**Hand-over note: desktop robot arm for a hire firm**

I visited a firm that hires out robotics sets to schools and holiday clubs. They want a small radio-controlled desktop robot arm with a turning base, a shoulder, an elbow and a gripper. Pupils steer it by eye to move and stack light blocks. The units go to a new class every week. Sticks get held over against a jam, arms get knocked, and repairs are done at the depot between bookings.

What they need:

- 100 arms a year. It is a cheap product, and price weighs heavily.
- Lifts 17 g at full stretch, standing free on the table with no clamp.
- Takes blocks up to 25 mm wide and grips with 4 N at each side.
- Picks up from the table 150 mm from the centre of the base, in any direction.
- The base turns round and round without end.
- Shoulder and elbow each cover their whole travel within 10 s.
- Keeps its pose when switched off.
- A blocked or fully opened joint survives a pupil who keeps the stick over.
- Folds into a tray compartment 120 x 120 mm and 150 mm deep, and weighs no more than 350 g.
- Runs an hour's lesson on one charge. Charges through USB-C without being opened.
- Indoor use, 10 to 35 °C.
- Broken pieces can be changed at the depot with simple hand tools.

It has to work with the four-channel 2.4 GHz hand controllers they already own. The matching receiver module is fixed: a board of 22.5 x 18 mm, with two rows of eight pins at 2 mm pitch, the rows 16 mm apart. It takes 5 V and gives a 50 Hz pulse for each channel.

We are a small maker of teaching equipment. We have a laser cutter, a lathe and small mill, resin and filament printers and an assembly bench. Our usual suppliers do mouldings, sheet metal, machined parts, circuit boards, rubber, fasteners and hobby electronics.

---

## What the arm has to carry

The links are 71.8 mm from shoulder to elbow and 84.7 mm from elbow to jaw tip. The shoulder stands 27 mm off the turning axis and 59.5 mm above the table.

I estimate 37 g for the upper arm, 24 g for the forearm and 10 g for the jaws. At full stretch, with 17 g in the jaws, the shoulder carries 37×43 + 24×102 + 10×138 + 17×150 = 7,970 g mm, or 0.078 N m.

Hard use sets a second load. A strong servo, stalled against an end stop through fresh grease, can put about 1 N m into a joint. I size the joints for that.

## The main choices

| Question | Chosen | Passed over |
|---|---|---|
| Battery and electronics | in the turning drum | In the fixed base, leads would cross the turning joint and wind up, or need a slip ring |
| Shoulder and elbow drive | 9 g servo and 21:1 worm | Direct: 0.078 of the servo's 0.1 N m is used just to hold, and the arm drops when off. Spur gears: strong enough, but they run back |
| Upper arm | L-shaped, elbow 30.5 mm above the limb's line | Straight: two 22 mm limbs must fold side by side, which widens the arm and twists the joints |
| Gripper | parallel jaws on two racks | Hinged fingers 50 mm long splay atan(12.5/50) = 14° each on a 25 mm block and tend to squeeze it out |
| Making | filament printing | Injection moulding needs over a dozen tools for 100 arms a year |

With the L shape, the folded limbs, each 29 mm deep, lie at least 30.5 − 2×14.5 = 1.5 mm apart. The forearm is hollow where it passes over the elbow servo.

## A light base that must not tip

The plinth is a 100 mm rounded square on a rubber pad that reaches 49 mm from the axis. At 280 g in all, base and drum weigh about 209 g.

- Holding: 209×49 = 10,200 g mm.
- Tipping: 37×21 + 24×80 + 10×116 + 17×128 = 6,030 g mm.

The margin is 1.7. This, not the drive, limits the payload.

The drum slides on a ring seat of 47 mm outer radius and is centred by a 14 mm post. About its seat, the drum's 109 g or so gives 5,100 g mm against the arm's 6,200. A retainer on the post therefore has to hold it down.

An 18-tooth pinion runs in a 68-tooth ring gear inside the plinth. It gives 0.1×3.78×0.9 = 0.34 N m and 114°/s, with no end to the travel.

## Two worm joints that hold when off

Both joints use the same worm, bolt and servo.

- **Torque:** 0.1×21×0.24 = 0.50 N m, six times the shoulder's need.
- **Speed:** 430/21 = 20°/s unloaded.
- **Holding:** the 12 mm single-start worm has a lead angle of 4.8°. It locks while friction stays above about 0.08.
- **Thrust:** 1 N m at the wheel's 10.5 mm pitch radius is 95 N. The worm floats on the spline. Its end face and a steel washer pass the thrust to the link, so the servo is spared. The smaller face, under the elbow's washer, is about 18 mm²: 5 MPa. The worm's thread and the wheel's teeth bear the same 95 N; their bending strength still has to be worked out.
- **End stops:** a lug on each wheel meets the other link at 12.65 mm mean radius. That is 79 N on at least 2.8×3.7 mm, or 8 MPa.
- **Pivot:** a printed bolt with a 15.3 mm shank runs in a bore reamed to 15.5 mm. A coin turns it.

Travel is 150° at the shoulder and 153° at the elbow.

## Gripping a block squarely

A 12-tooth pinion between two racks gives 0.1/0.006/2 = 8.3 N a jaw before friction. I expect about half to reach the block. Each jaw moves 14 mm.

Both jaws are one piece, used twice. The racks have 0.15 mm of play a side, so the faces toe in by 1° to make up for the splay under load. The gripper servo has a slip clutch.

## Pieces, materials and processes

| Pieces | Material | Process and what it asks |
|---|---|---|
| Plinth, drum | PLA | Filament printed upright, so ring gear, post and sliding faces come out true |
| Lid, upper arm cover | PLA | Printed on the outer face |
| Shoulder bracket, upper arm, forearm, forearm cage | PLA | Printed on the side, pivots and guides upright; the bracket's and upper arm's bores reamed |
| Base pinion, gripper pinion, 2 worms | PLA | Printed solid, axis upright; sockets broached to the 21-tooth spline |
| 2 pivot bolts, retainer | PLA | Printed solid; the bolt's 90° thread needs no support |
| 2 jaws | PLA | Printed on edge, layers along the finger |
| Pad; battery foam | rubber; foam | Laser-cut from 2 mm and 4 mm sheet |
| Receiver board | FR4 | Bought in, soldered |

PLA is cheap, stiff and prints fine teeth well. Its price is poor heat resistance.

Bought parts are four servos, the receiver module, a small controller for its board, a 7.4 V 800 mAh pack, a switch, connectors, washers and screws. Three servos turn on and on; the gripper's turns 180°.

## Power and leads

Four stalled servos, the module and the controller draw 4×0.6 + 0.15 + 0.01 = 2.56 A, so the converter gives 3 A at 5 V. The receiver module plugs in under the board. Its pulses alone would keep a blocked servo stalled for as long as the stick is held over, so a small controller on the board takes them in, reads each servo's current and sends the servos pulses of its own. The USB-C socket sits behind a window in the drum and charges the pack in place.

The gripper's lead passes the elbow, and the elbow's lead the shoulder, beside the teeth and outside a printed guard. Both are plugged in through an opening in the lid.

## Putting it together and mending it

1. Jaws, gripper servo and pinion go into the cage; the forearm closes it.
2. The elbow drive goes into the open upper arm, then the forearm and its bolt, the leads and the cover.
3. The drum, with its servo and pinion, goes on the greased plinth. The retainer is screwed on from above.
4. The shoulder bracket is screwed from below, through two holes in the plinth.
5. Board, battery and lid follow. The finished arm goes on last, with one bolt and two plugs.

A damaged arm therefore comes off without opening the drum. With the upper arm upright, the lid lifts off after two screws and the arm's two plugs.

## Check against the brief

The arm isn't released until the squeeze on a caught finger has been measured. The lasting grip awaits the firm's answer.

| Target | Verdict |
|---|---|
| 17 g at full stretch, free-standing | Met by calculation, margin 1.7; sudden stops to be tested |
| 25 mm blocks | Met: 28 mm opening |
| 4 N grip | Missed once the jaws have closed: the firmware then eases the servo to 0.2 A, a third of its stall current, which leaves about 8.3/2/3 = 1.4 N. A self-locking gripper drive, which the model lacks, could hold 4 N, but adds cost and weight at the far end; its gearing and its room in the forearm have to be worked out. Does the firm need 4 N once the jaws have closed? As a closing force, 4 N is to be tested |
| Table pick-up at 150 mm | Met: with the elbow at its lowest, 98 mm out and 51 mm up, the tips reach 98 + √(84.7² − 41²) = 172 mm, 10 mm above the table; with the shoulder backed off its stop by 15°, the elbow is 70 mm up and they still reach 98 + √(84.7² − 60²) = 158 mm |
| Endless base | Met: no stop, and no lead crosses the joint |
| Travel within 10 s | Met by calculation: the shoulder loses about 15% of its speed at full load, 150/(20.5×0.85) = 8.6 s |
| Pose held when off | To be tested with fresh grease |
| Stick held over | To be tested; the controller on the receiver board must also stop a stalled axis within 0.3 s |
| Knocks | Not shown: the worms can't give way, and 1 N m at the shoulder is only 1/0.1565 = 6.4 N at the stretched tips. Teeth and links have to be worked out for a knock, or the joints need slip clutches |
| Tray | Met: 108 x 100 x 134 mm folded, plinth square to the arm |
| 350 g | Estimated 280 g, to be weighed |
| One-hour lesson | To be tested; 5.9 Wh allows about 1 A on average at 5 V |
| USB-C, receiver module | Met: the module fits, and is used as it comes |
| 10 to 35 °C | Not shown: PLA softens at about 55 to 60 °C, and how warm servos and drum get in a 35 °C room has to be worked out. A closed van in summer can soften PLA: does the firm leave sets in one? If it does, or if servos and drum get too warm, the pieces need a plastic such as ASA |
| Hand tools | Met: screwdriver and coin, with fresh thread lock on the bolts |
| Price | Not costed; bought parts and printing hours have to be priced |

Weak spots that are still open:

- Tooth backlash and the worm's 0.2 mm of float give about 2.4° of play at the shoulder, or 6.6 mm at the stretched tips, and the pivots rock a little as well. Stacking needs a patient hand; if pupils can't manage, the teeth and the worm's thrust faces must fit closer.
- The lead loops at the joints are open to fingers. They need covers, which the model lacks.
- The jaws can be driven into the table or the plinth. The controller's current limits must be set to spare them.
- The power switch is the only stop, and with it off the worms still clamp a finger caught in a lead loop or between the folding limbs. So once the current of the shoulder or elbow stays a little above what the load needs, the controller runs that joint back by itself for 0.75 s, about 0.75×20.5 = 15°, and keeps it there until the stick is let go; the squeeze is to be measured. It does the same at an end stop, which it can't tell from a finger.

design.py (build123d, millimetres) builds the pieces and their assembly, and ends with product, the parts list, where each made piece names the folder of its shop programs. Its other words: bodies: what moves as one, the first standing still; joins: how the copies of a body hold; joints: a tree, each at 0 in the pose drawn; stops: copies that meet at the end of a range; couples: gears, screws, belts and cables; cables: drawn only; order: each copy with the way it comes from, and how far; show: about six seconds of the product at work; yearly: how many are made in a year; spec: the ratings, loads, sizes and flows of such a product; lead: screwed in along its way; drives: what moves each axis; tools: tool points with their payload. Part 1 of 2:

FILE: design.py
"""Desktop arm: a printed, radio-controlled arm with a turning drum, two worm joints and a parallel gripper."""
import functools
import math

from build123d import *


# ---- Fits and fastenings
PUSH = 0.15  # a side, between printed pieces that stand still
RUN = 0.2  # a side, in printed bearings
SLIDE = 0.3  # between printed faces that pass each other
GUIDE = 0.15  # a side, in the racks' guides
EDGE = 0.4  # broken edges and lead-ins
BEVEL = 1.5  # round the windows
SCREW_D, SCREW_L, SCREW_HEAD, SCREW_HEAD_H = 2, 6, 3.8, 1.66  # thread-forming screw
LONG_SCREW_L = 8  # the same screw, through a servo's ear or the drum's floor
PILOT_D, PILOT_DEPTH, CLEAR_D, SINK_D, SINK_DEPTH = 1.6, 6.5, 2.3, 4.4, 2  # their holes
PEG_D, PEG_H = 3, 2  # locating pegs

# ---- 9 g micro servo; heights from the underside of its ears
SERVO_L, SERVO_W, SERVO_AXIS = 22.5, 12, 6
EARS_L, EAR_T, EAR_PITCH, EAR_HOLE = 32.5, 2.5, 27.8, 2.2
SERVO_BOTTOM, SERVO_TOP, COLLAR_TOP, SPLINE_TOP = -15.9, 6.6, 10.6, 14.9
COLLAR_D, GEAR_CAP_D, GEAR_CAP_AT = 11.6, 5, 6.3
SPLINE_D, SPLINE_ROOT_D, SPLINE_TEETH, SPLINE_TAP = 4.7, 4.2, 21, 5.2
OUTLET_Z, OUTLET_D = -10.9, 4.2
SERVO_MID = SERVO_AXIS - SERVO_L / 2
NEAR_HOLE, FAR_HOLE = SERVO_MID + EAR_PITCH / 2, SERVO_MID - EAR_PITCH / 2
POCKET = SERVO_W / 2 + PUSH
HUB_START = COLLAR_TOP + 0.5  # where a gear begins on the spline
HUB_WEB, HUB_SCREW_L, HUB_SCREW_HEAD, HUB_SCREW_HEAD_H, HUB_SINK_D = 1.4, 6, 4, 1.6, 4.6  # ISO 7045 M2 centre screw
SPLINE_PLAY, CHIP_ROOM = 0.05, 0.6  # each gear is broached to the servo's 21-tooth spline, and slides on by hand

# ---- Gears: module 1, 20 degrees
MODULE, PRESSURE, THINNED = 1, 20, 0.12
PITCH, ADDENDUM, DEDENDUM, STUB = math.pi * MODULE, MODULE, 1.25 * MODULE, 0.8 * MODULE
WHEEL_TEETH, WORM_D = 21, 12  # single start, 4.8 degrees of lead: it locks itself
WORM_DROP = (WHEEL_TEETH * MODULE + WORM_D) / 2
WORM_THINNED = 0.27  # the wheel's teeth get what the worm's thread gives up, less the backlash
THROAT_R, WHEEL_GAPS = 12, 15  # the gaps curve round the worm, and stand only where it runs
WORM_MID, WORM_END, JOURNAL_D, JOURNAL_L, WORM_FLOAT = 19.6, 27.1, 6.4, 3, 0.1  # along the servo's axis
BLOCK_FROM, BLOCK_TO, BLOCK_HALF = WORM_END - WORM_MID + WORM_FLOAT, WORM_END - WORM_MID + JOURNAL_L - WORM_FLOAT, 7  # the worm's journal and thrust bearing
WASHER_D, WASHER_BORE, WASHER_T = 9, 3.2, 0.8  # ISO 7093 M3, the worm's thrust collar
RING_TEETH, BASE_PINION_TEETH, BASE_PINION_W = 68, 18, 6.6
BASE_PINION_AT = (RING_TEETH - BASE_PINION_TEETH) * MODULE / 2
GRIP_PINION_TEETH, GRIP_PINION_W, GRIP_HUB_D = 12, 4.2, 7.4
RACK_LINE = GRIP_PINION_TEETH * MODULE / 2

# ---- Plinth; heights from the table
PLINTH_W, PLINTH_R, PLINTH_TURN = 100, 22, 9
PAD_T, PAD_INSET, PAD_HOLE = 2, 1, 72
BAND_TOP, PLINTH_TOP, FLARE = 12, 22, 0.6
TROUGH_R, TROUGH_FLOOR, RING_TOP = 39, 4, 11.2
SEAT_R, SEAT_W, SEAT_RISE = 47, 3, 0.4  # the ring that the drum slides on
POST_D, KEY_W, KEY_H = 14, 7, 3  # centre post and the retainer's square key
POST_FOOT_D, POST_FOOT_H = 28, 14  # spreads a knock on the drum over the plinth's floor
RETAINER_D, RETAINER_T = 19, 2.8
BIG_SCREW_D, BIG_SCREW_L, BIG_SCREW_HEAD, BIG_SCREW_HEAD_H = 2.9, 13, 5.5, 2.41  # thread-forming, in the post and the worms
BIG_PILOT_D, BIG_CLEAR_D, ACCESS_D = 2.3, 3.3, 5.5

# ---- Drum and lid
DRUM_R, DRUM_BORE_R, DRUM_FLAT, DRUM_EDGE = 48.5, 44, -41, 0.8
DRUM_BOTTOM, FLOOR, DECK, LID_T = PLINTH_TOP + SEAT_RISE, 24.6, 44.6, 2.4
LID_UNDER = DECK - LID_T
BUSH_TOP = 26  # the drum's bearing on the post
POST_TOP = BUSH_TOP + RUN
VENT_R, VENT_BEVEL, VENT_ANGLE = 1.3, 1.2, 23
VENT_MIDDLE = [(-15.5, 39), (15.5, 39), (0, 28.8)]  # centres of the corners: along the wall, height
VENT_SIDE = [(-5.3, 28.2), (7, 28.2), (-5.3, 35.6)]
OPENING_AT, OPENING_SIZE, OPENING_R = (-8.2, -22), (20.5, 17), 2.5
LID_SCREWS = [(15.3, 9.5), (-32, 19)]
LID_SINK, LID_BOSS, LID_BOSS_D, BOSS_D = 2.2, 1.4, 7, 6
EAR_BOSS_H, SERVO_ASIDE, LEAD_W, LEAD_SLIT = 4.2, 5, 4, 1.9  # for the base servo's screws, and the ways of the flat leads
LID_RIBS, RIB_W = [75, 105, 150, 215, 255, 300], 2  # angles
SLIT_X = -13  # where the elbow lead crosses from the lid's slot to its opening

# ---- In the drum
BATTERY_SIZE, BATTERY_AT, CRADLE_H = (42, 25.5, 16.5), (-2.5, 25.2), 8  # two 802540 pouch cells with their sleeve
BAY_FLOOR, BAY_ROOF, FOAM_SIZE = FLOOR - 1, LID_UNDER + 0.8, (36, 20, 4)  # the foam is squeezed by 28%, and leaves the cells 10% to swell
SWITCH_SIZE, SWITCH_LEVER, SWITCH_TRAVEL, SWITCH_PIN_PITCH, SWITCH_PIN_L = (12.7, 6.9, 8), (4, 3, 4), 4, 4.7, 3.2
SWITCH_R, SWITCH_ANGLE, SWITCH_Z = 38.3, 48, 37.3
BOARD_T, BOARD_Z = 1.6, 33.4
BOARD_OUTLINE = [(-34, -13), (-34, -23), (-23, -34.5), (-10, -40), (10, -40), (23, -34.5), (36, -24), (41, -14), (42.7, -7), (42.7, 7), (31.6, 7), (31.6, -9.5), (28, -13)]
BOARD_SCREWS, BOARD_REST = [(-30.5, -16.5), (-5, -36.5), (38, -13)], (39.5, 0)
PIN_PITCH, PIN_W, PIN_HOLE, PIN_OUT, PIN_TAIL, PLUG_H = 2.54, 0.64, 1, 6, 3, 14
HEADER_X, HEADER_PITCH, CONTACT_GRIP = -6.3, 3.81, 0.04
HEADER_YS = [OPENING_AT[1] + (k - 1.5) * HEADER_PITCH for k in range(4)]  # shoulder, gripper, elbow, base
XH_PITCH, XH_SIZE, XH_MOUTH, XH_PLUG = 2.5, (7.4, 7, 6.1), 9.2, (5.7, 7.8, 4.1)  # JST XH, side entry, with two pins
XH_Y, BATTERY_XH, SWITCH_XH = -27, (9.8, 4), (21, 2)  # x and pins; the plugs pull out with 4 mm to spare
USB_X, USB_SIZE, USB_INSIDE = 43.4, (8.94, 7.35, 3.3), (8.34, 6.2, 2.56)  # USB Type-C receptacle; its mouth is behind the middle window
USB_LEGS, USB_LEG_Y, USB_SLOT_W = [(2.6, 1.4), (6.78, 1.7)], 4.32, 0.6  # behind the mouth, and the length of each one's slot
CORE_AT, CORE_SIZE, CORE_ROWS, CORE_PINS, CORE_PITCH = (10, -25.5), (22.5, 18, 1), 16, 8, 2
SOCKET_H, CORE_BAR, CORE_PIN_W = 4.5, 1.5, 0.5
CHIP_AT, CHIP_SIZE, CHIP_PINS, CHIP_PITCH, CHIP_LEG = (9.8, -33), (6.5, 4.4, 1.2), 10, 0.65, (0.22, 1.1, 0.6)  # the controller, TSSOP-20, behind the battery's socket

# ---- Links. In their own frames x runs along the limb, y is up, and +z is the near side
SHOULDER_X, SHOULDER_Z, UPPER_TILT, FORE_TILT = -27, 59.5, 16.5, 10.5
LIMB_R, SIDE, PLATE_T = 14.5, 11, 3.5
INSIDE = SIDE - PLATE_T
SHOULDER_RANGE, ELBOW_RANGE = (-5, 145), (-25, 128)
WHEEL_FACE, HUB_R = 4, 10.5
PIVOT_PLAY, PIVOT_FLOAT = 0.1, 0.1  # a side in the reamed bore, and at each of the two thrust faces
BOSS_FACE = WHEEL_FACE + PIVOT_FLOAT
STOP_AT, STOP_ANGLE = 195, 25  # where the open link's lug lands, and the width of the lug
GUARD_R, GUARD_FROM, GUARD_TO, LANE = 12, 207, 230, 5.3  # the wall before the mesh; the leads cross the joints this far beside the teeth
BOLT_HEAD_D, BOLT_RIM, BOLT_SHANK_D, BOLT_TIP_D = 17, 0.4, 15.3, 11.6
THREAD_D, THREAD_PITCH, THREAD_DEPTH, THREAD_END, THREAD_PLAY = 13.8, 3, 1, 6, 0.25  # printed 90 degree thread
SLOT_L, SLOT_W, SLOT_ARROW, SLOT_DEPTH, SLOT_TURN = 11.6, 1.8, 3.6, 1.8, 122

ELBOW_X, ELBOW_Y, ELBOW_R, BEND_R = 65, 30.5, 16, 14
WINDOW_R = 2.3
UPPER_WINDOW = [(29, 7.6), (47.8, 7.6), (47.8, -0.8)]  # centres of the corners
LOWER_WINDOW = [(35.2, -7.9), (16.3, -7.9), (16.3, 0.4)]
SIGHT_SLOT_Y, SIGHT_SLOT_L, SIGHT_SLOT_W = 12, 15, 5
WEB_FROM, WEB_T, WALL_T = 15, 3.5, 2.2
WALL_FROM, WALL_TO, DRIVER_D = 42, 1, 5
BED_DROP, BED_T = 7.5, 2.5  # the rib under the worm, which braces its bearing
SEAT_L, SEAT_H = 6.4, 5.3  # the block that takes a servo's ear screw
COVER_SCREWS, COVER_PEG = [(20.5, 10.7), (56, -11.2), (64, 2.5)], (70, -9.8)
COVER_TOP, COVER_GAP, COVER_TIPS = 18, 0.5, [(9.5, LIMB_R), (7.5, 11), (12, 0), (15.3, 0), (15.3, -LIMB_R)]
WAY_L, WAY_W = 3.5, 4.8  # cable way through the top web
NECK_FROM, NECK_TO, FOOT_SCREWS, FOOT_PEG = -11.3, 9, [(-3, -4), (10, -4)], (3, 1)  # shoulder bracket

GRIP_SERVO_X, NOSE_X = -39.6, -50.7
CAGE_REAR, CAGE_R, CHIN_X, CHIN_Y = -13.2, 3.5, -37.5, -4
FORE_WINDOW = [(-49.2, 10.6), (-18.3, 10.6), (-20.3, 0.3), (-35.3, 0.3), (-41.3, -3.8)]
FORE_WINDOW_R, FAR_WINDOW_SHORT = [2, 3, 2.2, 6, 2.4], 2.5
BRIDGE_FROM, BRIDGE_SCREW, CHIN_SCREW = -22.2, (-16.6, 10.8), (-45.2, -11)
# Guide and rack: x back from the nose, so negative ahead of it, y from the gripper's axis
LIP_X, FLANGE_X, RACK_X, TEETH_X, JAW_X = -9.1, -7, -5.5, -4.3, -4.7
RACK_BACK, FLANGE_Y, HOOK_Y = 12.3, 10.7, 9
LUG_X, LUG_H, LUG_L = 1.5, 1.5, 2.5  # end stop
JAW_T, JAW_TIP, JAW_SHOULDER, JAW_BEVEL = 9, -34, -27.5, 1.5
FORE_EDGE, RACK_EDGE, NOTCH_BEVEL = 0.6, 0.5, 1
JAW_TOE = 1  # degrees; a grip splays the jaws by as much in their guides
GUSSET_X, GUSSET_T = -2.3, 1.7
RACK_L, JAW_OPEN, JAW_STROKE = 18.5, 7.5, 14

WORM_Y = ELBOW_Y - WORM_DROP
ELBOW_JOINT = Pos(ELBOW_X, ELBOW_Y) * Rot(0, 180, 0)  # the elbow is the shoulder, turned over
ELBOW_SERVO_X = ELBOW_X - WORM_MID
UP, DOWN = (Align.CENTER, Align.CENTER, Align.MIN), (Align.CENTER, Align.CENTER, Align.MAX)


# ---- Shared features
def level(z):
    return Plane.XY.offset(z)


def polar(r, degrees):
    return r * math.cos(math.radians(degrees)), r * math.sin(math.radians(degrees))


def span(x0, x1, y0, y1):
    """A rectangle between limits."""
    with BuildSketch(mode=Mode.PRIVATE) as sketch:
        with Locations(((x0 + x1) / 2, (y0 + y1) / 2)):
            Rectangle(abs(x1 - x0), abs(y1 - y0))
    return sketch.sketch


def outline(points, radii=()):
    """A polygon, its corners rounded."""
    with BuildSketch(mode=Mode.PRIVATE) as sketch:
        with BuildLine():
            Polyline(*points, close=True)
        make_face()
        for point, radius in zip(points, radii):
            if radius:
                fillet(sketch.vertices().sort_by_distance(point)[0], radius)
    face = sketch.face()
    return face if face.normal_at().Z > 0 else -face


def triangle(centres, radius):
    """A window round three corner centres."""
    return Face(outline(centres).outer_wire().offset_2d(radius))


def sector(inner, outer, start, end):
    """A part of a ring, between two angles."""
    arcs = [Edge.make_three_point_arc(*[polar(r, a) for a in (start, (start + end) / 2, end)]) for r in (inner, outer)]
    face = Face(Wire([*arcs, *[Edge.make_line(polar(inner, a), polar(outer, a)) for a in (start, end)]]))
    return face if face.normal_at().Z > 0 else -face


def half_tooth(teeth, thinned, r):
    """Half the angle of an involute tooth at the radius r."""
    radius = teeth * MODULE / 2
    base = radius * math.cos(math.radians(PRESSURE))
    involute = lambda r: math.tan(math.acos(base / r)) - math.acos(base / r)
    return math.degrees((PITCH / 2 - thinned) / 2 / radius + involute(radius) - involute(max(r, base)))


def gear_outline(teeth, addendum, dedendum, thinned=THINNED, turn=0):
    """Involute teeth; the first points at turn degrees from +x."""
    radius = teeth * MODULE / 2
    base = radius * math.cos(math.radians(PRESSURE))
    half = functools.partial(half_tooth, teeth, thinned)
    root, tip = radius - dedendum, radius + addendum
    start = max(root, base)
    flank = [start, (start + tip) / 2, tip]
    edges = []
    for k in range(teeth):
        at, step = turn + 360 * k / teeth, 360 / teeth
        for side in (-1, 1):
            edges.append(Edge.make_three_point_arc(*[polar(r, at + side * half(r)) for r in flank]))
            if root < start:
                edges.append(Edge.make_line(polar(root, at + side * half(root)), polar(start, at + side * half(root))))
        edges.append(Edge.make_three_point_arc(polar(tip, at - half(tip)), polar(tip, at), polar(tip, at + half(tip))))
        edges.append(Edge.make_three_point_arc(polar(root, at + half(root)), polar(root, at + step / 2), polar(root, at + step - half(root))))
    face = Face(Wire(edges))
    return face if face.normal_at().Z > 0 else -face


def grooves(pitch, root, crest, root_width, flank, start, turns):
    """A right-hand helical groove about z, one solid a turn; it leaves +x at the height start."""
    out = crest + 0.1
    wide = root_width / 2 + (out - root) * math.tan(math.radians(flank))
    section = Face(Wire.make_polygon([(root, 0, -root_width / 2), (out, 0, -wide), (out, 0, wide), (root, 0, root_width / 2)]))
    turn = Solid.sweep(section, Wire([Edge.make_helix(pitch, pitch, root)]), is_frenet=True)
    return [Pos(0, 0, start + k * pitch) * turn for k in range(turns)]


@functools.cache
def pivot_thread(play):
    """The pivot bolt's threaded length; with play, the room for it."""
    crest, more = THREAD_D / 2 + play, 2 * play
    with BuildPart(mode=Mode.PRIVATE) as thread:
        with Locations((0, 0, -WHEEL_FACE - more)):
            Cylinder(crest, WHEEL_FACE + THREAD_END + 2 * more, align=UP)
        if not play:
            chamfer(thread.edges().sort_by(Axis.Z)[-1], THREAD_DEPTH - 0.1)
        for groove in grooves(THREAD_PITCH, crest - THREAD_DEPTH, crest, THREAD_PITCH / 2 - THREAD_DEPTH, 45, -2 * THREAD_PITCH - 0.6, 5):
            add(groove, mode=Mode.SUBTRACT)
    return thread.part


def throated_gap():
    """One gap of a worm wheel, at the bottom: it curves round the worm, and leans by its lead."""
    radius = WHEEL_TEETH * MODULE / 2
    root, base, out = radius - DEDENDUM, radius * math.cos(math.radians(PRESSURE)), radius + ADDENDUM + RUN
    flank = lambda r, side: polar(r, side * (180 / WHEEL_TEETH - half_tooth(WHEEL_TEETH, 2 * THINNED - WORM_THINNED, r)) - 90)
    with BuildPart(mode=Mode.PRIVATE) as gap:
        with BuildSketch():
            with BuildLine():
                Polyline(flank(base, -1), flank(root, -1), flank(root, 1), flank(base, 1))
                for side in (-1, 1):
                    ThreePointArc(*[flank(r, side) for r in (base, (base + out) / 2, out)])
                Line(flank(out, -1), flank(out, 1))
            make_face()
        revolve(axis=Axis((0, -root - THROAT_R, 0), (1, 0, 0)))
    seam_outside = gap.part.rotate(Axis((0, -root - THROAT_R, 0), (1, 0, 0)), 180)
    return seam_outside.rotate(Axis.Y, math.degrees(math.atan(MODULE / WORM_D)))


def worm_wheel(travel, phase):
    """The wheel on the inside of the moving link's plate, with the lug that ends its travel. The plate is on +z, the worm below, and the joint opens anticlockwise."""
    step, lug, gap = 360 / WHEEL_TEETH, STOP_AT - travel[1], throated_gap()
    first = round(-sum(travel) / 2 / step - (WHEEL_GAPS - 1) / 2 - phase) + phase
    with BuildPart(mode=Mode.PRIVATE) as wheel:
        with Locations((0, 0, -WHEEL_FACE)):
            Cylinder(WHEEL_TEETH * MODULE / 2 + ADDENDUM, WHEEL_FACE + INSIDE, align=UP, rotation=(0, 0, lug - STOP_ANGLE / 2))
        add([gap.rotate(Axis.Z, (first + k) * step) for k in range(WHEEL_GAPS)], mode=Mode.SUBTRACT)
        with BuildSketch(level(SLIDE - INSIDE)):
            add(sector(HUB_R + SLIDE, LIMB_R, lug - STOP_ANGLE, lug))
        extrude(amount=2 * INSIDE - SLIDE)
    return wheel.part


def pivot_cheek(travel):
    """On the inside of the other link's plate, on -z: the hub that the wheel's face runs on, the lug's two stops, and the guard that keeps the lead from the mesh."""
    folded = STOP_AT - STOP_ANGLE - (travel[1] - travel[0])
    with BuildPart(mode=Mode.PRIVATE) as cheek:
        with Locations((0, 0, -INSIDE)):
            Cylinder(HUB_R, INSIDE - BOSS_FACE, align=UP)
        with BuildSketch(level(-INSIDE)):
            add(sector(HUB_R - SLIDE, LIMB_R, folded - 2 * STOP_ANGLE, folded))
            add(sector(HUB_R - SLIDE, LIMB_R, STOP_AT, GUARD_TO))
        extrude(amount=INSIDE - BOSS_FACE - SLIDE)
        with BuildSketch(level(-INSIDE)):
            add(sector(GUARD_R, LIMB_R, STOP_AT, GUARD_TO))
        extrude(amount=INSIDE)
        with BuildSketch():  # set back from the lug, so that the two can't nip the lead
            add(sector(GUARD_R, LIMB_R, GUARD_FROM, GUARD_TO))
        extrude(amount=INSIDE - SLIDE)
    return cheek.part


def pivot_nut():
    """The threaded hole through a wheel and its plate, with its lead-in."""
    crest = THREAD_D / 2 + THREAD_PLAY
    lead_in = Solid.make_cone(crest + 0.05, crest - THREAD_DEPTH - RUN, THREAD_DEPTH + RUN + 0.05, level(-WHEEL_FACE))
    return [pivot_thread(THREAD_PLAY), lead_in, Solid.make_cylinder(BOLT_TIP_D / 2 + SLIDE + 0.1, SIDE - THREAD_END, level(THREAD_END + 2 * THREAD_PLAY))]


def pivot_bearing():
    """The reamed bore and the countersink that a pivot bolt runs in, through a plate on the -z side."""
    shank, mouth = BOLT_SHANK_D / 2 + PIVOT_PLAY, BOLT_HEAD_D / 2 + BOLT_RIM + PIVOT_FLOAT
    with BuildPart(mode=Mode.PRIVATE) as bore:
        with BuildSketch(Plane.XZ):
            add(outline([(0, -SIDE), (mouth, -SIDE), (shank, mouth - shank - SIDE), (shank, -BOSS_FACE), (0, -BOSS_FACE)]))
        revolve(axis=Axis.Z)
    return bore.part


def serration(play=0):
    """The corners of the servo's spline."""
    return [polar((SPLINE_ROOT_D if k % 2 else SPLINE_D) / 2 + play, 180 * k / SPLINE_TEETH) for k in range(2 * SPLINE_TEETH)]


def spline_seat(top):
    """A gear's socket for a servo's spline, with its lead-in."""
    with BuildPart(mode=Mode.PRIVATE) as socket:
        with BuildSketch(level(HUB_START)):
            add(outline(serration(SPLINE_PLAY)))
        extrude(amount=top - HUB_START)
        with Locations((0, 0, HUB_START)):
            Cone(SPLINE_D / 2 + RUN, SPLINE_D / 2 + RUN - 2 * EDGE, 2 * EDGE, align=UP)
    return socket.part


def peg(at, way):
    with BuildPart(mode=Mode.PRIVATE) as pin:
        Cylinder(PEG_D / 2, PEG_H, align=UP)
        chamfer(pin.edges().sort_by(Axis.Z)[-1], EDGE)
    return Plane(at, z_dir=way) * pin.part


def hole(at, way, d, depth):
    return Solid.make_cylinder(d / 2, depth, Plane(at, z_dir=way))


def pilot(at, way, depth=PILOT_DEPTH):
    return hole(at, way, PILOT_D, depth)


def face_at(part, z):
    return part.faces().filter_by(Plane.XY).filter_by_position(Axis.Z, z - 0.01, z + 0.01).sort_by(SortBy.AREA)[-1]


def inner_edges(part, z):
    return [edge for wire in face_at(part, z).inner_wires() for edge in wire.edges()]


def outer_edges(part, z):
    return face_at(part, z).outer_wire().edges()


# ---- Base
def plinth_section(blend, z):
    """The plinth's outline, blended from the rounded square (0) to the drum's circle (1)."""
    flat, split = PLINTH_W / 2 - PLINTH_R, 28
    corner = flat + PLINTH_R * math.sqrt(0.5)
    square = [(PLINTH_W / 2, -flat), (PLINTH_W / 2, 0), (PLINTH_W / 2, flat), (corner, corner), (flat, PLINTH_W / 2)]
    circle = [polar(DRUM_R, a) for a in (-split, 0, split, 45, 90 - split)]
    p = [Vector(*s, z) * (1 - blend) + Vector(*c, z) * blend for s, c in zip(square, circle)]
    quarter = [Edge.make_three_point_arc(*p[:3]) if blend else Edge.make_line(p[0], p[2]), Edge.make_three_point_arc(*p[2:])]
    return Face(Wire([edge.rotate(Axis.Z, 90 * k) for k in range(4) for edge in quarter]))


def make_plinth():
    with BuildPart() as plinth:
        extrude(plinth_section(0, PAD_T), BAND_TOP - PAD_T, dir=(0, 0, 1))
        chamfer(plinth.edges().group_by(Axis.Z)[0], EDGE)
        loft([plinth_section(0, BAND_TOP), plinth_section(FLARE, (BAND_TOP + PLINTH_TOP) / 2), plinth_section(1, PLINTH_TOP)])
        with BuildSketch(level(PLINTH_TOP)):  # ring seat
            Circle(SEAT_R)
            Circle(SEAT_R - SEAT_W, mode=Mode.SUBTRACT)
        extrude(amount=SEAT_RISE)
        with BuildSketch(level(RING_TOP)):  # room for the base servo
            Circle(TROUGH_R)
        extrude(amount=PLINTH_TOP - RING_TOP, mode=Mode.SUBTRACT)
        with BuildSketch(level(TROUGH_FLOOR)):  # internal ring gear
            add(gear_outline(RING_TEETH, DEDENDUM, STUB, -THINNED, -PLINTH_TURN))
        extrude(amount=RING_TOP - TROUGH_FLOOR, mode=Mode.SUBTRACT)
        with Locations((0, 0, TROUGH_FLOOR)):  # centre post
            Cylinder(POST_D / 2, POST_TOP - TROUGH_FLOOR, align=UP)
            Cone(POST_FOOT_D / 2, POST_D / 2, POST_FOOT_H, align=UP)
        chamfer(plinth.edges().group_by(Axis.Z)[-1], EDGE)
        with Locations((0, 0, POST_TOP)):
            Box(KEY_W + 2 * PUSH, KEY_W + 2 * PUSH, KEY_H + SLIDE, align=DOWN, mode=Mode.SUBTRACT)
        chamfer(inner_edges(plinth, POST_TOP), EDGE)
        add(hole((0, 0, POST_TOP), (0, 0, -1), BIG_PILOT_D, POST_TOP - PAD_T), mode=Mode.SUBTRACT)
        with BuildSketch(level(PAD_T).rotated((0, 0, -PLINTH_TURN))):  # for the driver of the bracket's screws, and for grease
            with Locations(*[(SHOULDER_X + x, -z) for x, z in FOOT_SCREWS]):
                Circle(ACCESS_D / 2)
        extrude(amount=TROUGH_FLOOR - PAD_T, mode=Mode.SUBTRACT)
    return plinth.part


def make_pad():
    with BuildPart() as pad:
        with BuildSketch():
            RectangleRounded(PLINTH_W - 2 * PAD_INSET, PLINTH_W - 2 * PAD_INSET, PLINTH_R - PAD_INSET)
            Circle(PAD_HOLE / 2, mode=Mode.SUBTRACT)
        extrude(amount=PAD_T)
    return pad.part


def make_retainer():
    with BuildPart() as retainer:
        Cylinder(RETAINER_D / 2, RETAINER_T, align=UP)
        chamfer(retainer.edges().sort_by(Axis.Z)[-1], EDGE)
        Box(KEY_W, KEY_W, KEY_H, align=DOWN)
        chamfer(retainer.edges().group_by(Axis.Z)[0], EDGE)
        Hole(BIG_CLEAR_D / 2)
    return retainer.part


def drum_bore(play=0):
    with BuildSketch(mode=Mode.PRIVATE) as bore:
        Circle(DRUM_BORE_R - play)
        add(span(-DRUM_R, DRUM_FLAT + play, -DRUM_R, DRUM_R), mode=Mode.SUBTRACT)
    return bore.sketch


def vent_cutters():
    """Three bevelled triangular windows in the back of the drum."""
    for angle, centres in ((0, VENT_MIDDLE), (-VENT_ANGLE, VENT_SIDE), (VENT_ANGLE, [(-s, z) for s, z in VENT_SIDE])):
        wall = Plane((*polar(DRUM_R, angle), 0), x_dir=(*polar(1, angle + 90), 0), z_dir=(*polar(1, angle), 0))
        yield Solid.extrude(wall.offset(1) * triangle(centres, VENT_R), wall.z_dir * -10)


def battery_bay():
    return Pos(BATTERY_AT) * span(*[side * (size / 2 + SLIDE) for size in BATTERY_SIZE[:2] for side in (-1, 1)])


def make_drum():
    with BuildPart() as drum:
        with Locations((0, 0, DRUM_BOTTOM)):
            Cylinder(DRUM_R, DECK - DRUM_BOTTOM, align=UP, rotation=(0, 0, 180))
        chamfer(drum.edges().sort_by(Axis.Z)[-1], DRUM_EDGE)
        with BuildSketch(level(FLOOR)):
            add(drum_bore())
        extrude(amount=DECK - FLOOR, mode=Mode.SUBTRACT)
        add(list(vent_cutters()), mode=Mode.SUBTRACT)
        chamfer([edge for wire in drum.faces().filter_by(GeomType.CYLINDER).sort_by(SortBy.AREA)[-1].inner_wires() for edge in wire.edges()], VENT_BEVEL)

        # Bearing on the plinth's post
        with Locations((0, 0, FLOOR)):
            Cylinder(RETAINER_D / 2, BUSH_TOP - FLOOR, align=UP)
        with Locations(Plane((0, 0, DRUM_BOTTOM), z_dir=(0, 0, -1))):
            CounterSinkHole(POST_D / 2 + RUN, POST_D / 2 + RUN + EDGE, BUSH_TOP - DRUM_BOTTOM, 90)

        # The base servo hangs through the floor by its ears; it comes up to one side, with its lead in a notch, and slides under its bosses
        ears = [(BASE_PINION_AT, -x) for x in (NEAR_HOLE, FAR_HOLE)]
        with Locations(*[(x, y, FLOOR) for x, y in ears]):
            Cylinder(BOSS_D / 2 - EDGE, EAR_BOSS_H, align=UP)
        with BuildSketch(level(DRUM_BOTTOM)):
            add(span(BASE_PINION_AT - POCKET, BASE_PINION_AT + POCKET + SERVO_ASIDE, -SERVO_AXIS - PUSH, SERVO_L - SERVO_AXIS + PUSH))
            with Locations((BASE_PINION_AT + SERVO_ASIDE, -SERVO_AXIS)):
                Rectangle(LEAD_W, 2 * LEAD_W)
        extrude(amount=CRADLE_H, mode=Mode.SUBTRACT)
        add([pilot((x, y, DRUM_BOTTOM), (0, 0, 1)) for x, y in ears], mode=Mode.SUBTRACT)

        # Seat of the shoulder bracket
        add(peg((SHOULDER_X + FOOT_PEG[0], -FOOT_PEG[1], FLOOR), (0, 0, 1)))
        add([hole((SHOULDER_X + x, -z, FLOOR), (0, 0, -1), CLEAR_D, FLOOR - DRUM_BOTTOM) for x, z in FOOT_SCREWS], mode=Mode.SUBTRACT)

        # The cheek shields the worm; the elbow lead is laid in from above, between it and the lid
        with BuildSketch(level(FLOOR)):
            add(span(SHOULDER_X + NECK_FROM, SHOULDER_X + WORM_MID - EAR_T, LEAD_SLIT - SIDE - EDGE, -INSIDE))
        extrude(amount=DECK - EDGE - FLOOR)

        # Posts and ribs under the lid and the board
        with BuildSketch(level(FLOOR)):
            with Locations(*LID_SCREWS):
                Circle(BOSS_D / 2)
        extrude(amount=LID_UNDER - LID_BOSS - FLOOR)
        with BuildSketch(level(FLOOR)):
            for angle in LID_RIBS:
                with Locations(polar(DRUM_BORE_R, angle)):
                    Rectangle(2 * RIB_W, RIB_W, rotation=angle)
        extrude(amount=LID_UNDER - FLOOR)
        with BuildSketch(level(FLOOR)):
            with Locations(*BOARD_SCREWS):
                Circle(BOSS_D / 2 - EDGE)
            with Locations(BOARD_REST):
                Rectangle(RIB_W, 2 * RIB_W)
        extrude(amount=BOARD_Z - FLOOR)
        add([pilot((x, y, LID_UNDER - LID_BOSS), (0, 0, -1)) for x, y in LID_SCREWS] + [pilot((x, y, BOARD_Z), (0, 0, -1)) for x, y in BOARD_SCREWS], mode=Mode.SUBTRACT)

        # Battery cradle
        with BuildSketch(level(FLOOR)):
            with Locations(BATTERY_AT):
                Rectangle(BATTERY_SIZE[0] + 2 * (SLIDE + RIB_W), BATTERY_SIZE[1] / 3)
                Rectangle(BATTERY_SIZE[0] / 5, BATTERY_SIZE[1] + 2 * (SLIDE + RIB_W))
        extrude(amount=CRADLE_H)
        with BuildSketch(level(BAY_FLOOR)):
            add(battery_bay())
        extrude(amount=DECK - BAY_FLOOR, mode=Mode.SUBTRACT)

        # The power switch slides into the far wall, and its lever stands out of it
        length, width, height = SWITCH_SIZE
        with BuildSketch(level(FLOOR).rotated((0, 0, SWITCH_ANGLE))):
            add(span(SWITCH_R, DRUM_BORE_R + 1, -length / 2 - RIB_W, length / 2 + RIB_W))
        extrude(amount=LID_UNDER - FLOOR)
        with BuildSketch(level(SWITCH_Z - width / 2).rotated((0, 0, SWITCH_ANGLE))):
            add(span(SWITCH_R, SWITCH_R + height + PUSH, -length / 2 - PUSH, length / 2 + PUSH))
        extrude(amount=width + SLIDE, mode=Mode.SUBTRACT)
        with BuildSketch(Plane((*polar(SWITCH_R, SWITCH_ANGLE), SWITCH_Z), x_dir=(*polar(1, SWITCH_ANGLE + 90), 0), z_dir=(*polar(1, SWITCH_ANGLE), 0))):
            Rectangle(SWITCH_LEVER[0] + SWITCH_TRAVEL + 2 * EDGE, SWITCH_LEVER[1] + 2 * EDGE)
        extrude(amount=DRUM_R - SWITCH_R, mode=Mode.SUBTRACT)
    return drum.part


def make_lid():
    """Its slot is as wide as the arm: with the upper arm upright, it lifts off over battery, board and switch."""
    servo_back = SHOULDER_X + WORM_MID - SERVO_BOTTOM
    with BuildPart() as lid:
        with BuildSketch(level(LID_UNDER)):
            add(drum_bore(PUSH))
            with Locations(OPENING_AT):
                RectangleRounded(*OPENING_SIZE, OPENING_R, mode=Mode.SUBTRACT)
            add(span(-DRUM_R, SHOULDER_X + WORM_MID - EAR_T + PUSH, -SIDE - EDGE, SIDE + EDGE), mode=Mode.SUBTRACT)
            add(span(SHOULDER_X, servo_back + PUSH, -POCKET, POCKET), mode=Mode.SUBTRACT)  # for the shoulder servo
            with Locations((SHOULDER_X + WORM_MID - OUTLET_Z, 0)):  # its lead
                Rectangle(WAY_W, 2 * INSIDE + SLIDE, mode=Mode.SUBTRACT)
        extrude(amount=LID_T)
        chamfer(inner_edges(lid, DECK) + inner_edges(lid, LID_UNDER), EDGE)  # spares the leads
        with Locations(*[(x, y, LID_UNDER) for x, y in LID_SCREWS]):
            Cylinder(LID_BOSS_D / 2, LID_BOSS, align=DOWN)
        with Locations(*[(x, y, DECK) for x, y in LID_SCREWS]):
            CounterBoreHole(CLEAR_D / 2, SINK_D / 2, LID_SINK)
        with BuildSketch(level(LID_UNDER)):  # lets the elbow lead in sideways
            add(span(SLIT_X - LEAD_SLIT / 2, SLIT_X + LEAD_SLIT / 2, OPENING_AT[1], 0))
        extrude(amount=LID_T, mode=Mode.SUBTRACT)
        with BuildSketch(level(BAY_ROOF)):
            add(battery_bay())
        extrude(amount=-LID_T, mode=Mode.SUBTRACT)
        with BuildSketch(level(LID_UNDER).rotated((0, 0, SWITCH_ANGLE))):  # keeps the switch in its pocket
            add(span(SWITCH_R - RIB_W - PUSH, SWITCH_R - PUSH, -SWITCH_PIN_PITCH, SWITCH_PIN_PITCH))
        extrude(amount=SWITCH_Z + 1 - LID_UNDER)
    return lid.part


def make_battery_foam():
    with BuildPart() as foam:
        with BuildSketch():
            RectangleRounded(*FOAM_SIZE[:2], OPENING_R)
        extrude(amount=FOAM_SIZE[2])
    return foam.part


def make_base_pinion():
    with BuildPart() as pinion:
        with BuildSketch(level(HUB_START)):
            add(gear_outline(BASE_PINION_TEETH, ADDENDUM, DEDENDUM, turn=90))
        extrude(amount=BASE_PINION_W)
        add(spline_seat(SPLINE_TOP), mode=Mode.SUBTRACT)
        with Locations((0, 0, HUB_START + BASE_PINION_W)):
            CounterBoreHole(CLEAR_D / 2, HUB_SINK_D / 2, HUB_START + BASE_PINION_W - SPLINE_TOP - HUB_WEB)
    return pinion.part


# ---- Worm joints
def make_worm():
    """It floats on the servo's spline; its end face and the washer on its journal take the thrust into the link."""
    tip, root, run_out = WORM_D / 2 + ADDENDUM, WORM_D / 2 - DEDENDUM, 2.3
    with BuildPart() as worm:
        with Locations((0, 0, HUB_START)):
            Cylinder(tip, WORM_END - HUB_START, align=UP)
        chamfer(worm.edges().filter_by(GeomType.CIRCLE), run_out)
        root_width = PITCH / 2 + WORM_THINNED - 2 * DEDENDUM * math.tan(math.radians(PRESSURE))
        for groove in grooves(PITCH, root, tip, root_width, PRESSURE, WORM_MID - 4 * PITCH, 7):
            add(groove, mode=Mode.SUBTRACT)
        with Locations((0, 0, WORM_END)):  # journal
            Cylinder(JOURNAL_D / 2, JOURNAL_L, align=UP)
        chamfer(worm.edges().sort_by(Axis.Z)[-1], EDGE)
        add(spline_seat(SPLINE_TOP + CHIP_ROOM), mode=Mode.SUBTRACT)
        with Locations((0, 0, SPLINE_TOP + CHIP_ROOM)):  # roof of the socket, and pilot of the washer's screw
            Cone(SPLINE_ROOT_D / 2, 0, SPLINE_ROOT_D / 2, align=UP, mode=Mode.SUBTRACT)
        Hole(BIG_PILOT_D / 2)
    return worm.part


def make_pivot_bolt():
    head, shank, under = BOLT_HEAD_D / 2, BOLT_SHANK_D / 2, -SIDE + BOLT_RIM
    with BuildPart() as bolt:
        with BuildSketch(Plane.XZ):  # the shoulder seats on the wheel, and the shank runs in the other link
            add(outline([(0, -SIDE), (head, -SIDE), (head, under), (shank, under + head - shank), (shank, -WHEEL_FACE), (0, -WHEEL_FACE)]))
        revolve(axis=Axis.Z)
        add(pivot_thread(0))
        with Locations((0, 0, THREAD_END)):
            Cylinder(BOLT_TIP_D / 2, SIDE - THREAD_END, align=UP)
        chamfer(bolt.edges().sort_by(Axis.Z)[-1], RUN)
        with BuildSketch(level(-SIDE)):  # coin slot, shaped as an arrow
            barb = (SLOT_L - SLOT_ARROW) / 2
            add(outline([(-SLOT_L / 2, -SLOT_W / 2), (barb, -SLOT_W / 2), (barb, -SLOT_ARROW / 2), (SLOT_L / 2 + EDGE, 0), (barb, SLOT_ARROW / 2), (barb, SLOT_W / 2), (-SLOT_L / 2, SLOT_W / 2)]))
        extrude(amount=SLOT_DEPTH, mode=Mode.SUBTRACT)
    return bolt.part


def make_shoulder_bracket():
    floor, deck, ear = FLOOR - SHOULDER_Z, DECK - SHOULDER_Z, WORM_MID - EAR_T
    bed = -WORM_DROP - BED_DROP
    with BuildPart() as bracket:
        with BuildSketch(level(-SIDE)):
            Circle(LIMB_R)
            add(span(NECK_FROM, NECK_TO, deck, 0))
            add(span(DRUM_FLAT - SHOULDER_X + PUSH, ear, floor, deck))
        extrude(amount=PLATE_T)
        add(pivot_cheek(SHOULDER_RANGE))
        with BuildSketch(level(-POCKET)):  # room for the servo's corner
            add(span(WORM_MID - SERVO_TOP - PUSH, ear, deck, SERVO_L - SERVO_AXIS - WORM_DROP + PUSH))
        extrude(amount=2 * POCKET, mode=Mode.SUBTRACT)
        with BuildSketch(level(-INSIDE)):  # foot, worm bearing and servo seat
            add(span(-BLOCK_TO, ear, floor, bed))
            add(span(-BLOCK_TO, -BLOCK_FROM, bed, -WORM_DROP + BLOCK_HALF))
            add(span(WORM_MID - SERVO_TOP, ear, bed, -WORM_DROP - SERVO_AXIS))
        extrude(amount=INSIDE + SERVO_W / 2)
        with BuildSketch(level(-INSIDE)):
            add(span(WORM_MID - SERVO_TOP, ear, -WORM_DROP - SERVO_AXIS, deck))
        extrude(amount=INSIDE - POCKET)
        add(pivot_bearing(), mode=Mode.SUBTRACT)
        with Locations(Plane((-BLOCK_FROM, -WORM_DROP, 0), z_dir=(1, 0, 0))):
            CounterSinkHole(JOURNAL_D / 2 + RUN, JOURNAL_D / 2 + RUN + RUN, BLOCK_TO - BLOCK_FROM, 90)
        add(pilot((ear, -WORM_DROP - NEAR_HOLE, 0), (-1, 0, 0)), mode=Mode.SUBTRACT)
        add([pilot((x, floor, z), (0, 1, 0)) for x, z in FOOT_SCREWS], mode=Mode.SUBTRACT)
        add(hole((FOOT_PEG[0], floor, FOOT_PEG[1]), (0, 1, 0), PEG_D + 2 * PUSH, PEG_H + EDGE), mode=Mode.SUBTRACT)
    return bracket.part


# ---- Upper arm
def upper_outline():
    rear = ELBOW_X + ELBOW_R
    with BuildSketch(mode=Mode.PRIVATE) as side:
        add(outline([(0, -LIMB_R), (rear, -LIMB_R), (rear, ELBOW_Y), (ELBOW_X - ELBOW_R, ELBOW_Y), (ELBOW_X - ELBOW_R, LIMB_R), (0, LIMB_R)], [0, BEND_R]))
        Circle(LIMB_R)
        with Locations((ELBOW_X, ELBOW_Y)):
            Circle(ELBOW_R)
    return side.sketch


def upper_windows():
    return [triangle(UPPER_WINDOW, WINDOW_R), triangle(LOWER_WINDOW, WINDOW_R)]


def elbow_servo_pad():
    """The raised part of each plate that holds the elbow servo by its side."""
    back, under = ELBOW_SERVO_X + SERVO_BOTTOM, WORM_Y + SERVO_AXIS - SERVO_L
    with BuildSketch(mode=Mode.PRIVATE) as pad:
        add(span(back, ELBOW_SERVO_X - PLATE_T, under, under + SERVO_AXIS))
        add(upper_windows(), mode=Mode.SUBTRACT)
        add(span(back, ELBOW_SERVO_X + SERVO_TOP, UPPER_WINDOW[0][1] + WINDOW_R + PUSH, LIMB_R))
    return pad.sketch


def make_upper_arm():
    rear, servo_back, servo_under = ELBOW_X + ELBOW_R, ELBOW_SERVO_X + SERVO_BOTTOM - PUSH, WORM_Y + SERVO_AXIS - SERVO_L - PUSH
    with BuildPart() as arm:
        with BuildSketch(level(INSIDE)):
            add(upper_outline())
            add(upper_windows(), mode=Mode.SUBTRACT)
            with Locations((ELBOW_X, SIGHT_SLOT_Y)):
                SlotOverall(SIGHT_SLOT_L, SIGHT_SLOT_W, mode=Mode.SUBTRACT)
        extrude(amount=PLATE_T)
        chamfer(inner_edges(arm, SIDE), BEVEL)
        chamfer(outer_edges(arm, SIDE), EDGE)
        with BuildSketch(level(POCKET)):
            add(elbow_servo_pad())
        extrude(amount=INSIDE - POCKET)

        add(ELBOW_JOINT * pivot_cheek(ELBOW_RANGE))

        with BuildSketch(level(-INSIDE)):  # webs to the cover
            add(outline([(WALL_FROM, -LIMB_R), (rear, -LIMB_R), (rear, WALL_TO), (WALL_FROM, WALL_TO)], [0, BEND_R]))
            add(outline([(WALL_FROM, WALL_T - LIMB_R), (rear - WALL_T, WALL_T - LIMB_R), (rear - WALL_T, WALL_TO), (WALL_FROM, WALL_TO)], [0, BEND_R - WALL_T]), mode=Mode.SUBTRACT)
            add(span(WEB_FROM, servo_back, LIMB_R - WEB_T, LIMB_R))
            add(span(ELBOW_SERVO_X - SEAT_L, ELBOW_SERVO_X, servo_under - SEAT_H, servo_under))
            add(span(ELBOW_X + BLOCK_FROM, ELBOW_X + BLOCK_TO, WORM_Y - BED_DROP, WORM_Y + BLOCK_HALF))
            add(span(COVER_SCREWS[-1][0], ELBOW_X + BLOCK_TO, WORM_Y - BED_DROP - BED_T, WORM_Y - BED_DROP))
            with Locations(*COVER_SCREWS, COVER_PEG):
                Circle(BOSS_D / 2)
        extrude(amount=2 * INSIDE)
        with BuildSketch(Plane.YZ.offset(ELBOW_X + BLOCK_FROM)):  # the worm's journal drops into its bearing
            with Locations((WORM_Y, -INSIDE)):
                SlotCenterToCenter(2 * INSIDE, JOURNAL_D + 2 * RUN, rotation=90)
            add(span(WORM_Y, WORM_Y + BLOCK_HALF, -INSIDE, -INSIDE + SLIDE))
        extrude(amount=BLOCK_TO - BLOCK_FROM, mode=Mode.SUBTRACT)
        with BuildSketch(Plane.XZ.offset(-LIMB_R)):  # the elbow lead's way, open to the cover
            add(span(servo_back - WAY_L, servo_back, -INSIDE, WAY_W / 2))
        extrude(amount=WEB_T, mode=Mode.SUBTRACT)
        add(pilot((ELBOW_SERVO_X, WORM_Y + FAR_HOLE, 0), (-1, 0, 0), SEAT_L), mode=Mode.SUBTRACT)
        add(hole((rear, WORM_Y + FAR_HOLE, 0), (-1, 0, 0), DRIVER_D, BOSS_D), mode=Mode.SUBTRACT)  # for the driver
        add([pilot((x, y, -INSIDE), (0, 0, 1)) for x, y in COVER_SCREWS], mode=Mode.SUBTRACT)
        add(peg((*COVER_PEG, -INSIDE), (0, 0, -1)))

        add(Rot(0, 0, -UPPER_TILT) * worm_wheel(SHOULDER_RANGE, 0))  # shoulder wheel
        add(pivot_nut(), mode=Mode.SUBTRACT)
        add(ELBOW_JOINT * pivot_bearing(), mode=Mode.SUBTRACT)
    return arm.part


def make_upper_cover():
    rear = ELBOW_X + ELBOW_R
    with BuildPart() as cover:
        with BuildSketch(level(-SIDE)):
            add(outline([*COVER_TIPS, (rear, -LIMB_R), (rear, WALL_TO), (rear - PLATE_T, COVER_TOP), (ELBOW_X, COVER_TOP), (ELBOW_X, LIMB_R)], [0, 0, 0, 0, WALL_T, BEND_R, 0, 1]))
            with Locations((0, 0), (ELBOW_X, ELBOW_Y)):
                Circle(LIMB_R + COVER_GAP, mode=Mode.SUBTRACT)
            add(span(0, ELBOW_X + 1, LIMB_R, ELBOW_Y), mode=Mode.SUBTRACT)
        extrude(amount=PLATE_T)
        with BuildSketch(level(-INSIDE)):
            add(elbow_servo_pad())
        extrude(amount=INSIDE - POCKET)
        with BuildSketch(level(-INSIDE)):  # shuts the worm's bearing
            add(span(ELBOW_X + BLOCK_FROM + SLIDE, ELBOW_X + BLOCK_TO, WORM_Y - JOURNAL_D / 2, WORM_Y + JOURNAL_D / 2))
        extrude(amount=INSIDE - JOURNAL_D / 2 - RUN)
        with Locations(*[Plane((x, y, -SIDE), z_dir=(0, 0, -1)) for x, y in COVER_SCREWS]):
            CounterBoreHole(CLEAR_D / 2, SINK_D / 2, SINK_DEPTH)
        add(hole((*COVER_PEG, -INSIDE), (0, 0, -1), PEG_D + 2 * PUSH, PEG_H + RUN), mode=Mode.SUBTRACT)
    return cover.part


# ---- Forearm and gripper
def guides():
    """The two hooked lips that the racks run in."""
    lip = [(0, LIMB_R), (LIP_X, LIMB_R), (LIP_X, HOOK_Y), (RACK_X - GUIDE, HOOK_Y), (RACK_X - GUIDE, FLANGE_Y - GUIDE), (FLANGE_X - GUIDE, FLANGE_Y - GUIDE), (FLANGE_X - GUIDE, RACK_BACK + GUIDE), (0, RACK_BACK + GUIDE)]
    return [outline([(NOSE_X + x, side * y) for x, y in lip]) for side in (1, -1)]


def stop_groove(side):
    """The groove that a rack's lug runs in; its end stops the open jaw."""
    shut = INSIDE - JAW_STROKE - LUG_L - RUN
    way = span(NOSE_X, NOSE_X + LUG_X + SLIDE, side * (RACK_BACK - LUG_H - GUIDE), side * (RACK_BACK + GUIDE))
    return Solid.extrude(level(-side * shut) * way.face(), (0, 0, -side * (INSIDE - shut)))


def fore_window(short=0):
    return outline([(x - short * (x > CHIN_X + BOSS_D), y) for x, y in FORE_WINDOW], FORE_WINDOW_R)


def make_forearm_cage():
    ear, case = GRIP_SERVO_X - EAR_T, GRIP_SERVO_X - SERVO_TOP - PUSH
    with BuildSketch() as side:
        add(outline([(NOSE_X, LIMB_R), (CAGE_REAR, LIMB_R), (CAGE_REAR, 3), (-ELBOW_R - 2, CHIN_Y), (CHIN_X, CHIN_Y), (CHIN_X, -LIMB_R), (NOSE_X, -LIMB_R)], [0, CAGE_R, 0, CAGE_R, CAGE_R, CAGE_R]))
        Circle(ELBOW_R + SLIDE, mode=Mode.SUBTRACT)
        add(guides())
    with BuildPart() as cage:
        with BuildSketch(level(INSIDE)):
            add(side.sketch)
            add(fore_window(), mode=Mode.SUBTRACT)
        extrude(amount=PLATE_T)
        chamfer(inner_edges(cage, SIDE), BEVEL)
        chamfer(outer_edges(cage, SIDE), FORE_EDGE)
        with BuildSketch(level(POCKET)):  # holds the servo by its side
            add(span(case, BRIDGE_FROM, -SERVO_AXIS, 0))
            add(side.sketch, mode=Mode.INTERSECT)
            add(fore_window(), mode=Mode.SUBTRACT)
            add(span(case, BRIDGE_FROM, FORE_WINDOW[0][1], LIMB_R))
        extrude(amount=INSIDE - POCKET)
        with BuildSketch(level(-INSIDE)):
            add(span(NOSE_X, case, HOOK_Y, LIMB_R))  # brow
            add(span(NOSE_X, case, -LIMB_R, -RACK_LINE - ADDENDUM - SLIDE))  # chin, with the servo's seat
            add(span(NOSE_X + 2 * SLIDE, ear, -LIMB_R, -SERVO_AXIS))
            add(span(ear, CHIN_X, -LIMB_R, -SERVO_MID - EARS_L / 2 - SLIDE))
            add(span(BRIDGE_FROM, CAGE_REAR, FORE_WINDOW[0][1], LIMB_R))  # bridge behind the servo
            with Locations(BRIDGE_SCREW):
                Circle(BOSS_D / 2 - EDGE)
            add(side.sketch, mode=Mode.INTERSECT)
            add(guides())
        extrude(amount=2 * INSIDE)
        add([stop_groove(1), stop_groove(-1)], mode=Mode.SUBTRACT)
        add(pilot((ear, -NEAR_HOLE, 0), (-1, 0, 0)), mode=Mode.SUBTRACT)
        add([pilot((x, y, -INSIDE), (0, 0, 1), SCREW_L) for x, y in (BRIDGE_SCREW, CHIN_SCREW)], mode=Mode.SUBTRACT)
    return cage.part


def make_forearm():
    with BuildPart() as arm:
        with BuildSketch(level(-SIDE)):
            Circle(LIMB_R)
            add(span(NOSE_X, 0, -LIMB_R, LIMB_R))
            add(guides())
            add(fore_window(FAR_WINDOW_SHORT), mode=Mode.SUBTRACT)
        extrude(amount=PLATE_T)
        chamfer(inner_edges(arm, -SIDE), BEVEL)
        chamfer(outer_edges(arm, -SIDE), FORE_EDGE)
        with BuildSketch(level(-INSIDE)):  # holds the servo by its side, and pilots in the cage
            add(span(GRIP_SERVO_X - SERVO_TOP, BRIDGE_FROM - PUSH, PUSH - SERVO_AXIS, 0))
            add(fore_window(FAR_WINDOW_SHORT), mode=Mode.SUBTRACT)
            add(span(GRIP_SERVO_X - SERVO_TOP, BRIDGE_FROM - PUSH, FORE_WINDOW[0][1], LIMB_R))
        extrude(amount=INSIDE - POCKET)
        add(stop_groove(-1), mode=Mode.SUBTRACT)
        with Locations(*[Plane((x, y, -SIDE), z_dir=(0, 0, -1)) for x, y in (BRIDGE_SCREW, CHIN_SCREW)]):
            CounterBoreHole(CLEAR_D / 2, SINK_D / 2, SINK_DEPTH)
        add(Rot(0, 0, UPPER_TILT + FORE_TILT) * Rot(0, 180, 0) * worm_wheel(ELBOW_RANGE, 0.5))  # elbow wheel
        add([ELBOW_BOLT * cutter for cutter in pivot_nut()], mode=Mode.SUBTRACT)
    return arm.part


def make_grip_pinion():
    with BuildPart() as pinion:
        with BuildSketch(level(HUB_START)):
            add(gear_outline(GRIP_PINION_TEETH, ADDENDUM, DEDENDUM))
        extrude(amount=GRIP_PINION_W)
        with Locations((0, 0, HUB_START)):
            Cylinder(GRIP_HUB_D / 2, SPLINE_TOP + HUB_WEB - HUB_START, align=UP)
        add(spline_seat(SPLINE_TOP), mode=Mode.SUBTRACT)
        add(hole((0, 0, SPLINE_TOP), (0, 0, 1), CLEAR_D, HUB_WEB), mode=Mode.SUBTRACT)
    return pinion.part

def make_jaw():
    """The gripping face's tip lies on z = 0, and the rack runs below the gripper's axis."""
    tips, notch, neck = RACK_LINE - STUB, LIP_X - SLIDE, HOOK_Y - SLIDE
    toe = lambda x: (x - JAW_TIP) * math.tan(math.radians(JAW_TOE))
    with BuildPart() as jaw:
        with BuildSketch():
            with BuildLine():
                ThreePointArc((JAW_SHOULDER, RACK_BACK), (JAW_TIP, 0), (JAW_SHOULDER, -RACK_BACK))
                Polyline((JAW_SHOULDER, -RACK_BACK), (notch, -RACK_BACK), (notch, -neck), (JAW_X, -neck), (JAW_X, neck), (notch, neck), (notch, RACK_BACK), (JAW_SHOULDER, RACK_BACK))
            make_face()
        extrude(amount=JAW_T, dir=(0, 0, 1))
        chamfer(jaw.edges().group_by(Axis.Z)[-1].filter_by_position(Axis.X, JAW_TIP - 1, notch - 1), JAW_BEVEL)
        with BuildSketch(Plane.XZ):  # toe-in
            add(outline([(JAW_TIP, 0), (0, 0), (0, toe(0))]))
        extrude(amount=RACK_BACK, both=True, mode=Mode.SUBTRACT)

        # The wide-open jaw stands clear of the lips; bevelled notches lead it back onto them, and past the other rack
        with BuildSketch(Plane.XZ.offset(-RACK_BACK), Plane.XZ.offset(neck)):
            add(outline([(notch - JAW_BEVEL - toe(notch), 0), (notch, 0), (notch, JAW_BEVEL + toe(notch))]))
            add(outline([(notch - JAW_BEVEL - NOTCH_BEVEL, JAW_T), (notch, JAW_T), (notch, JAW_T - JAW_BEVEL - NOTCH_BEVEL)]))
        extrude(amount=RACK_BACK - neck, mode=Mode.SUBTRACT)
        with BuildSketch(Plane.YZ.offset(notch)):
            add(outline([(neck - JAW_BEVEL - toe(notch), 0), (neck, 0), (neck, JAW_BEVEL + toe(notch))]))
            add(outline([(neck - NOTCH_BEVEL, JAW_T), (neck, JAW_T), (neck, JAW_T - NOTCH_BEVEL)]))
        extrude(amount=JAW_X - notch, mode=Mode.SUBTRACT)
        with BuildSketch(Plane.XZ.offset(-neck)):
            add(outline([(JAW_X - JAW_BEVEL, 0), (JAW_X, 0), (JAW_X, JAW_BEVEL)]))
        extrude(amount=neck, mode=Mode.SUBTRACT)

        with BuildSketch(level(-RACK_L)):  # rack, with the flange that runs under the lip
            add(outline([(-GUIDE, -tips), (TEETH_X, -tips), (TEETH_X, -HOOK_Y), (RACK_X, -HOOK_Y), (RACK_X, -FLANGE_Y), (FLANGE_X, -FLANGE_Y), (FLANGE_X, -RACK_BACK), (-GUIDE, -RACK_BACK)]))
        extrude(amount=RACK_L + JAW_T)
        chamfer(outer_edges(jaw, -RACK_L), RACK_EDGE)
        with BuildSketch(level(toe(RACK_X))):
            add(span(RACK_X, TEETH_X, -HOOK_Y, -tips))
        extrude(amount=JAW_T - toe(RACK_X))
        with BuildSketch(level(JAW_T - GUSSET_T)):
            add(outline([(JAW_X, -tips), (GUSSET_X, -tips), (JAW_X, tips)]))
        extrude(amount=GUSSET_T)
        gap, lean = PITCH / 4 + THINNED / 2, math.tan(math.radians(PRESSURE))
        tooth_gap = outline([(-tips, -gap - STUB * lean), (-tips, gap + STUB * lean), (-RACK_LINE - DEDENDUM, gap - DEDENDUM * lean), (-RACK_LINE - DEDENDUM, DEDENDUM * lean - gap)])
        with BuildSketch(Plane.YZ.offset(JAW_X)):
            with Locations(*[(0, k * PITCH - JAW_OPEN) for k in range(-3, 5)]):
                add(tooth_gap)
        extrude(amount=-JAW_X, mode=Mode.SUBTRACT)
        with BuildSketch(Plane.YZ.offset(JAW_X)):  # room for the pinion's hub and screw
            add(outline([(-GRIP_HUB_D / 2 - SLIDE, 0), (GRIP_HUB_D, 0), (GRIP_HUB_D / 2 - SLIDE, GRIP_HUB_D / 2 + SLIDE), (-GRIP_HUB_D / 2 - SLIDE, GRIP_HUB_D / 2 + SLIDE)]))
        extrude(amount=-2.7, mode=Mode.SUBTRACT)
        with BuildSketch(level(INSIDE - JAW_STROKE)):  # stop lug
            add(span(-GUIDE, LUG_X, -RACK_BACK, LUG_H - RACK_BACK))
        extrude(amount=-LUG_L)
    return jaw.part


# ---- Board
def header_pins():
    return [(HEADER_X + k * PIN_PITCH, y) for y in HEADER_YS for k in (-1, 0, 1)]


def xh_pins(x, pins):
    return [(x + (k - (pins - 1) / 2) * XH_PITCH, XH_Y) for k in range(pins)]


def make_board():
    with BuildPart() as board:
        with BuildSketch():
            add(outline(BOARD_OUTLINE))
            with Locations(*BOARD_SCREWS):
                Circle(1.1, mode=Mode.SUBTRACT)
            with Locations(*header_pins(), *xh_pins(*BATTERY_XH), *xh_pins(*SWITCH_XH)):
                Circle(PIN_HOLE / 2, mode=Mode.SUBTRACT)
            for back, length in USB_LEGS:
                with Locations((USB_X - back, -USB_LEG_Y), (USB_X - back, USB_LEG_Y)):
                    SlotOverall(length, USB_SLOT_W, mode=Mode.SUBTRACT)
        extrude(amount=BOARD_T)
    return board.part


# ---- Bought parts
def make_servo_case():
    with BuildPart() as case:
        with BuildSketch(level(SERVO_BOTTOM)):
            with Locations((SERVO_MID, 0)):
                RectangleRounded(SERVO_L, SERVO_W, 0.6)
        extrude(amount=SERVO_TOP - SERVO_BOTTOM)
        chamfer(case.edges().group_by(Axis.Z)[0], SLIDE)
        with BuildSketch():
            with Locations((SERVO_MID, 0)):
                RectangleRounded(EARS_L, SERVO_W, 1)
            with Locations((NEAR_HOLE, 0), (FAR_HOLE, 0)):
                Circle(EAR_HOLE / 2, mode=Mode.SUBTRACT)
        extrude(amount=EAR_T)
        with BuildSketch(level(SERVO_TOP)):
            Circle(COLLAR_D / 2)
            with Locations((-GEAR_CAP_AT, 0)):
                Circle(GEAR_CAP_D / 2)
        extrude(amount=COLLAR_TOP - SERVO_TOP)
        add(hole((0, 0, COLLAR_TOP), (0, 0, -1), SPLINE_D + 0.1, COLLAR_TOP - SERVO_TOP), mode=Mode.SUBTRACT)
        add(hole((SERVO_AXIS, 0, OUTLET_Z), (-1, 0, 0), OUTLET_D, 1), mode=Mode.SUBTRACT)  # the lead's outlet
    return case.part


def make_servo_output():
    with BuildPart() as output:
        with Locations((0, 0, SERVO_TOP)):
            Cylinder(SPLINE_D / 2, COLLAR_TOP - SERVO_TOP, align=UP)
        with BuildSketch(level(COLLAR_TOP)):
            add(outline(serration()))
        extrude(amount=SPLINE_TOP - COLLAR_TOP)
        add(hole((0, 0, SPLINE_TOP), (0, 0, -1), SCREW_D, SPLINE_TAP), mode=Mode.SUBTRACT)
    return output.part


def pan_screw(d, length, head, height, tip):
    with BuildPart() as screw:
        with BuildSketch(Plane.XZ):
            add(outline([(0, -length), (tip / 2, -length), (d / 2, d / 2 - tip / 2 - length if tip > d / 2 else 0.8 * d - length), (d / 2, 0), (head / 2, 0), (head / 2, height), (0, height)], [0, 0, 0, 0, 0, height / 2]))
        revolve(axis=Axis.Z)
        with BuildSketch(level(height)):  # cross recess
            Rectangle(d, d / 4)
            Rectangle(d / 4, d)
        extrude(amount=-0.6 * height, mode=Mode.SUBTRACT)
    return screw.part
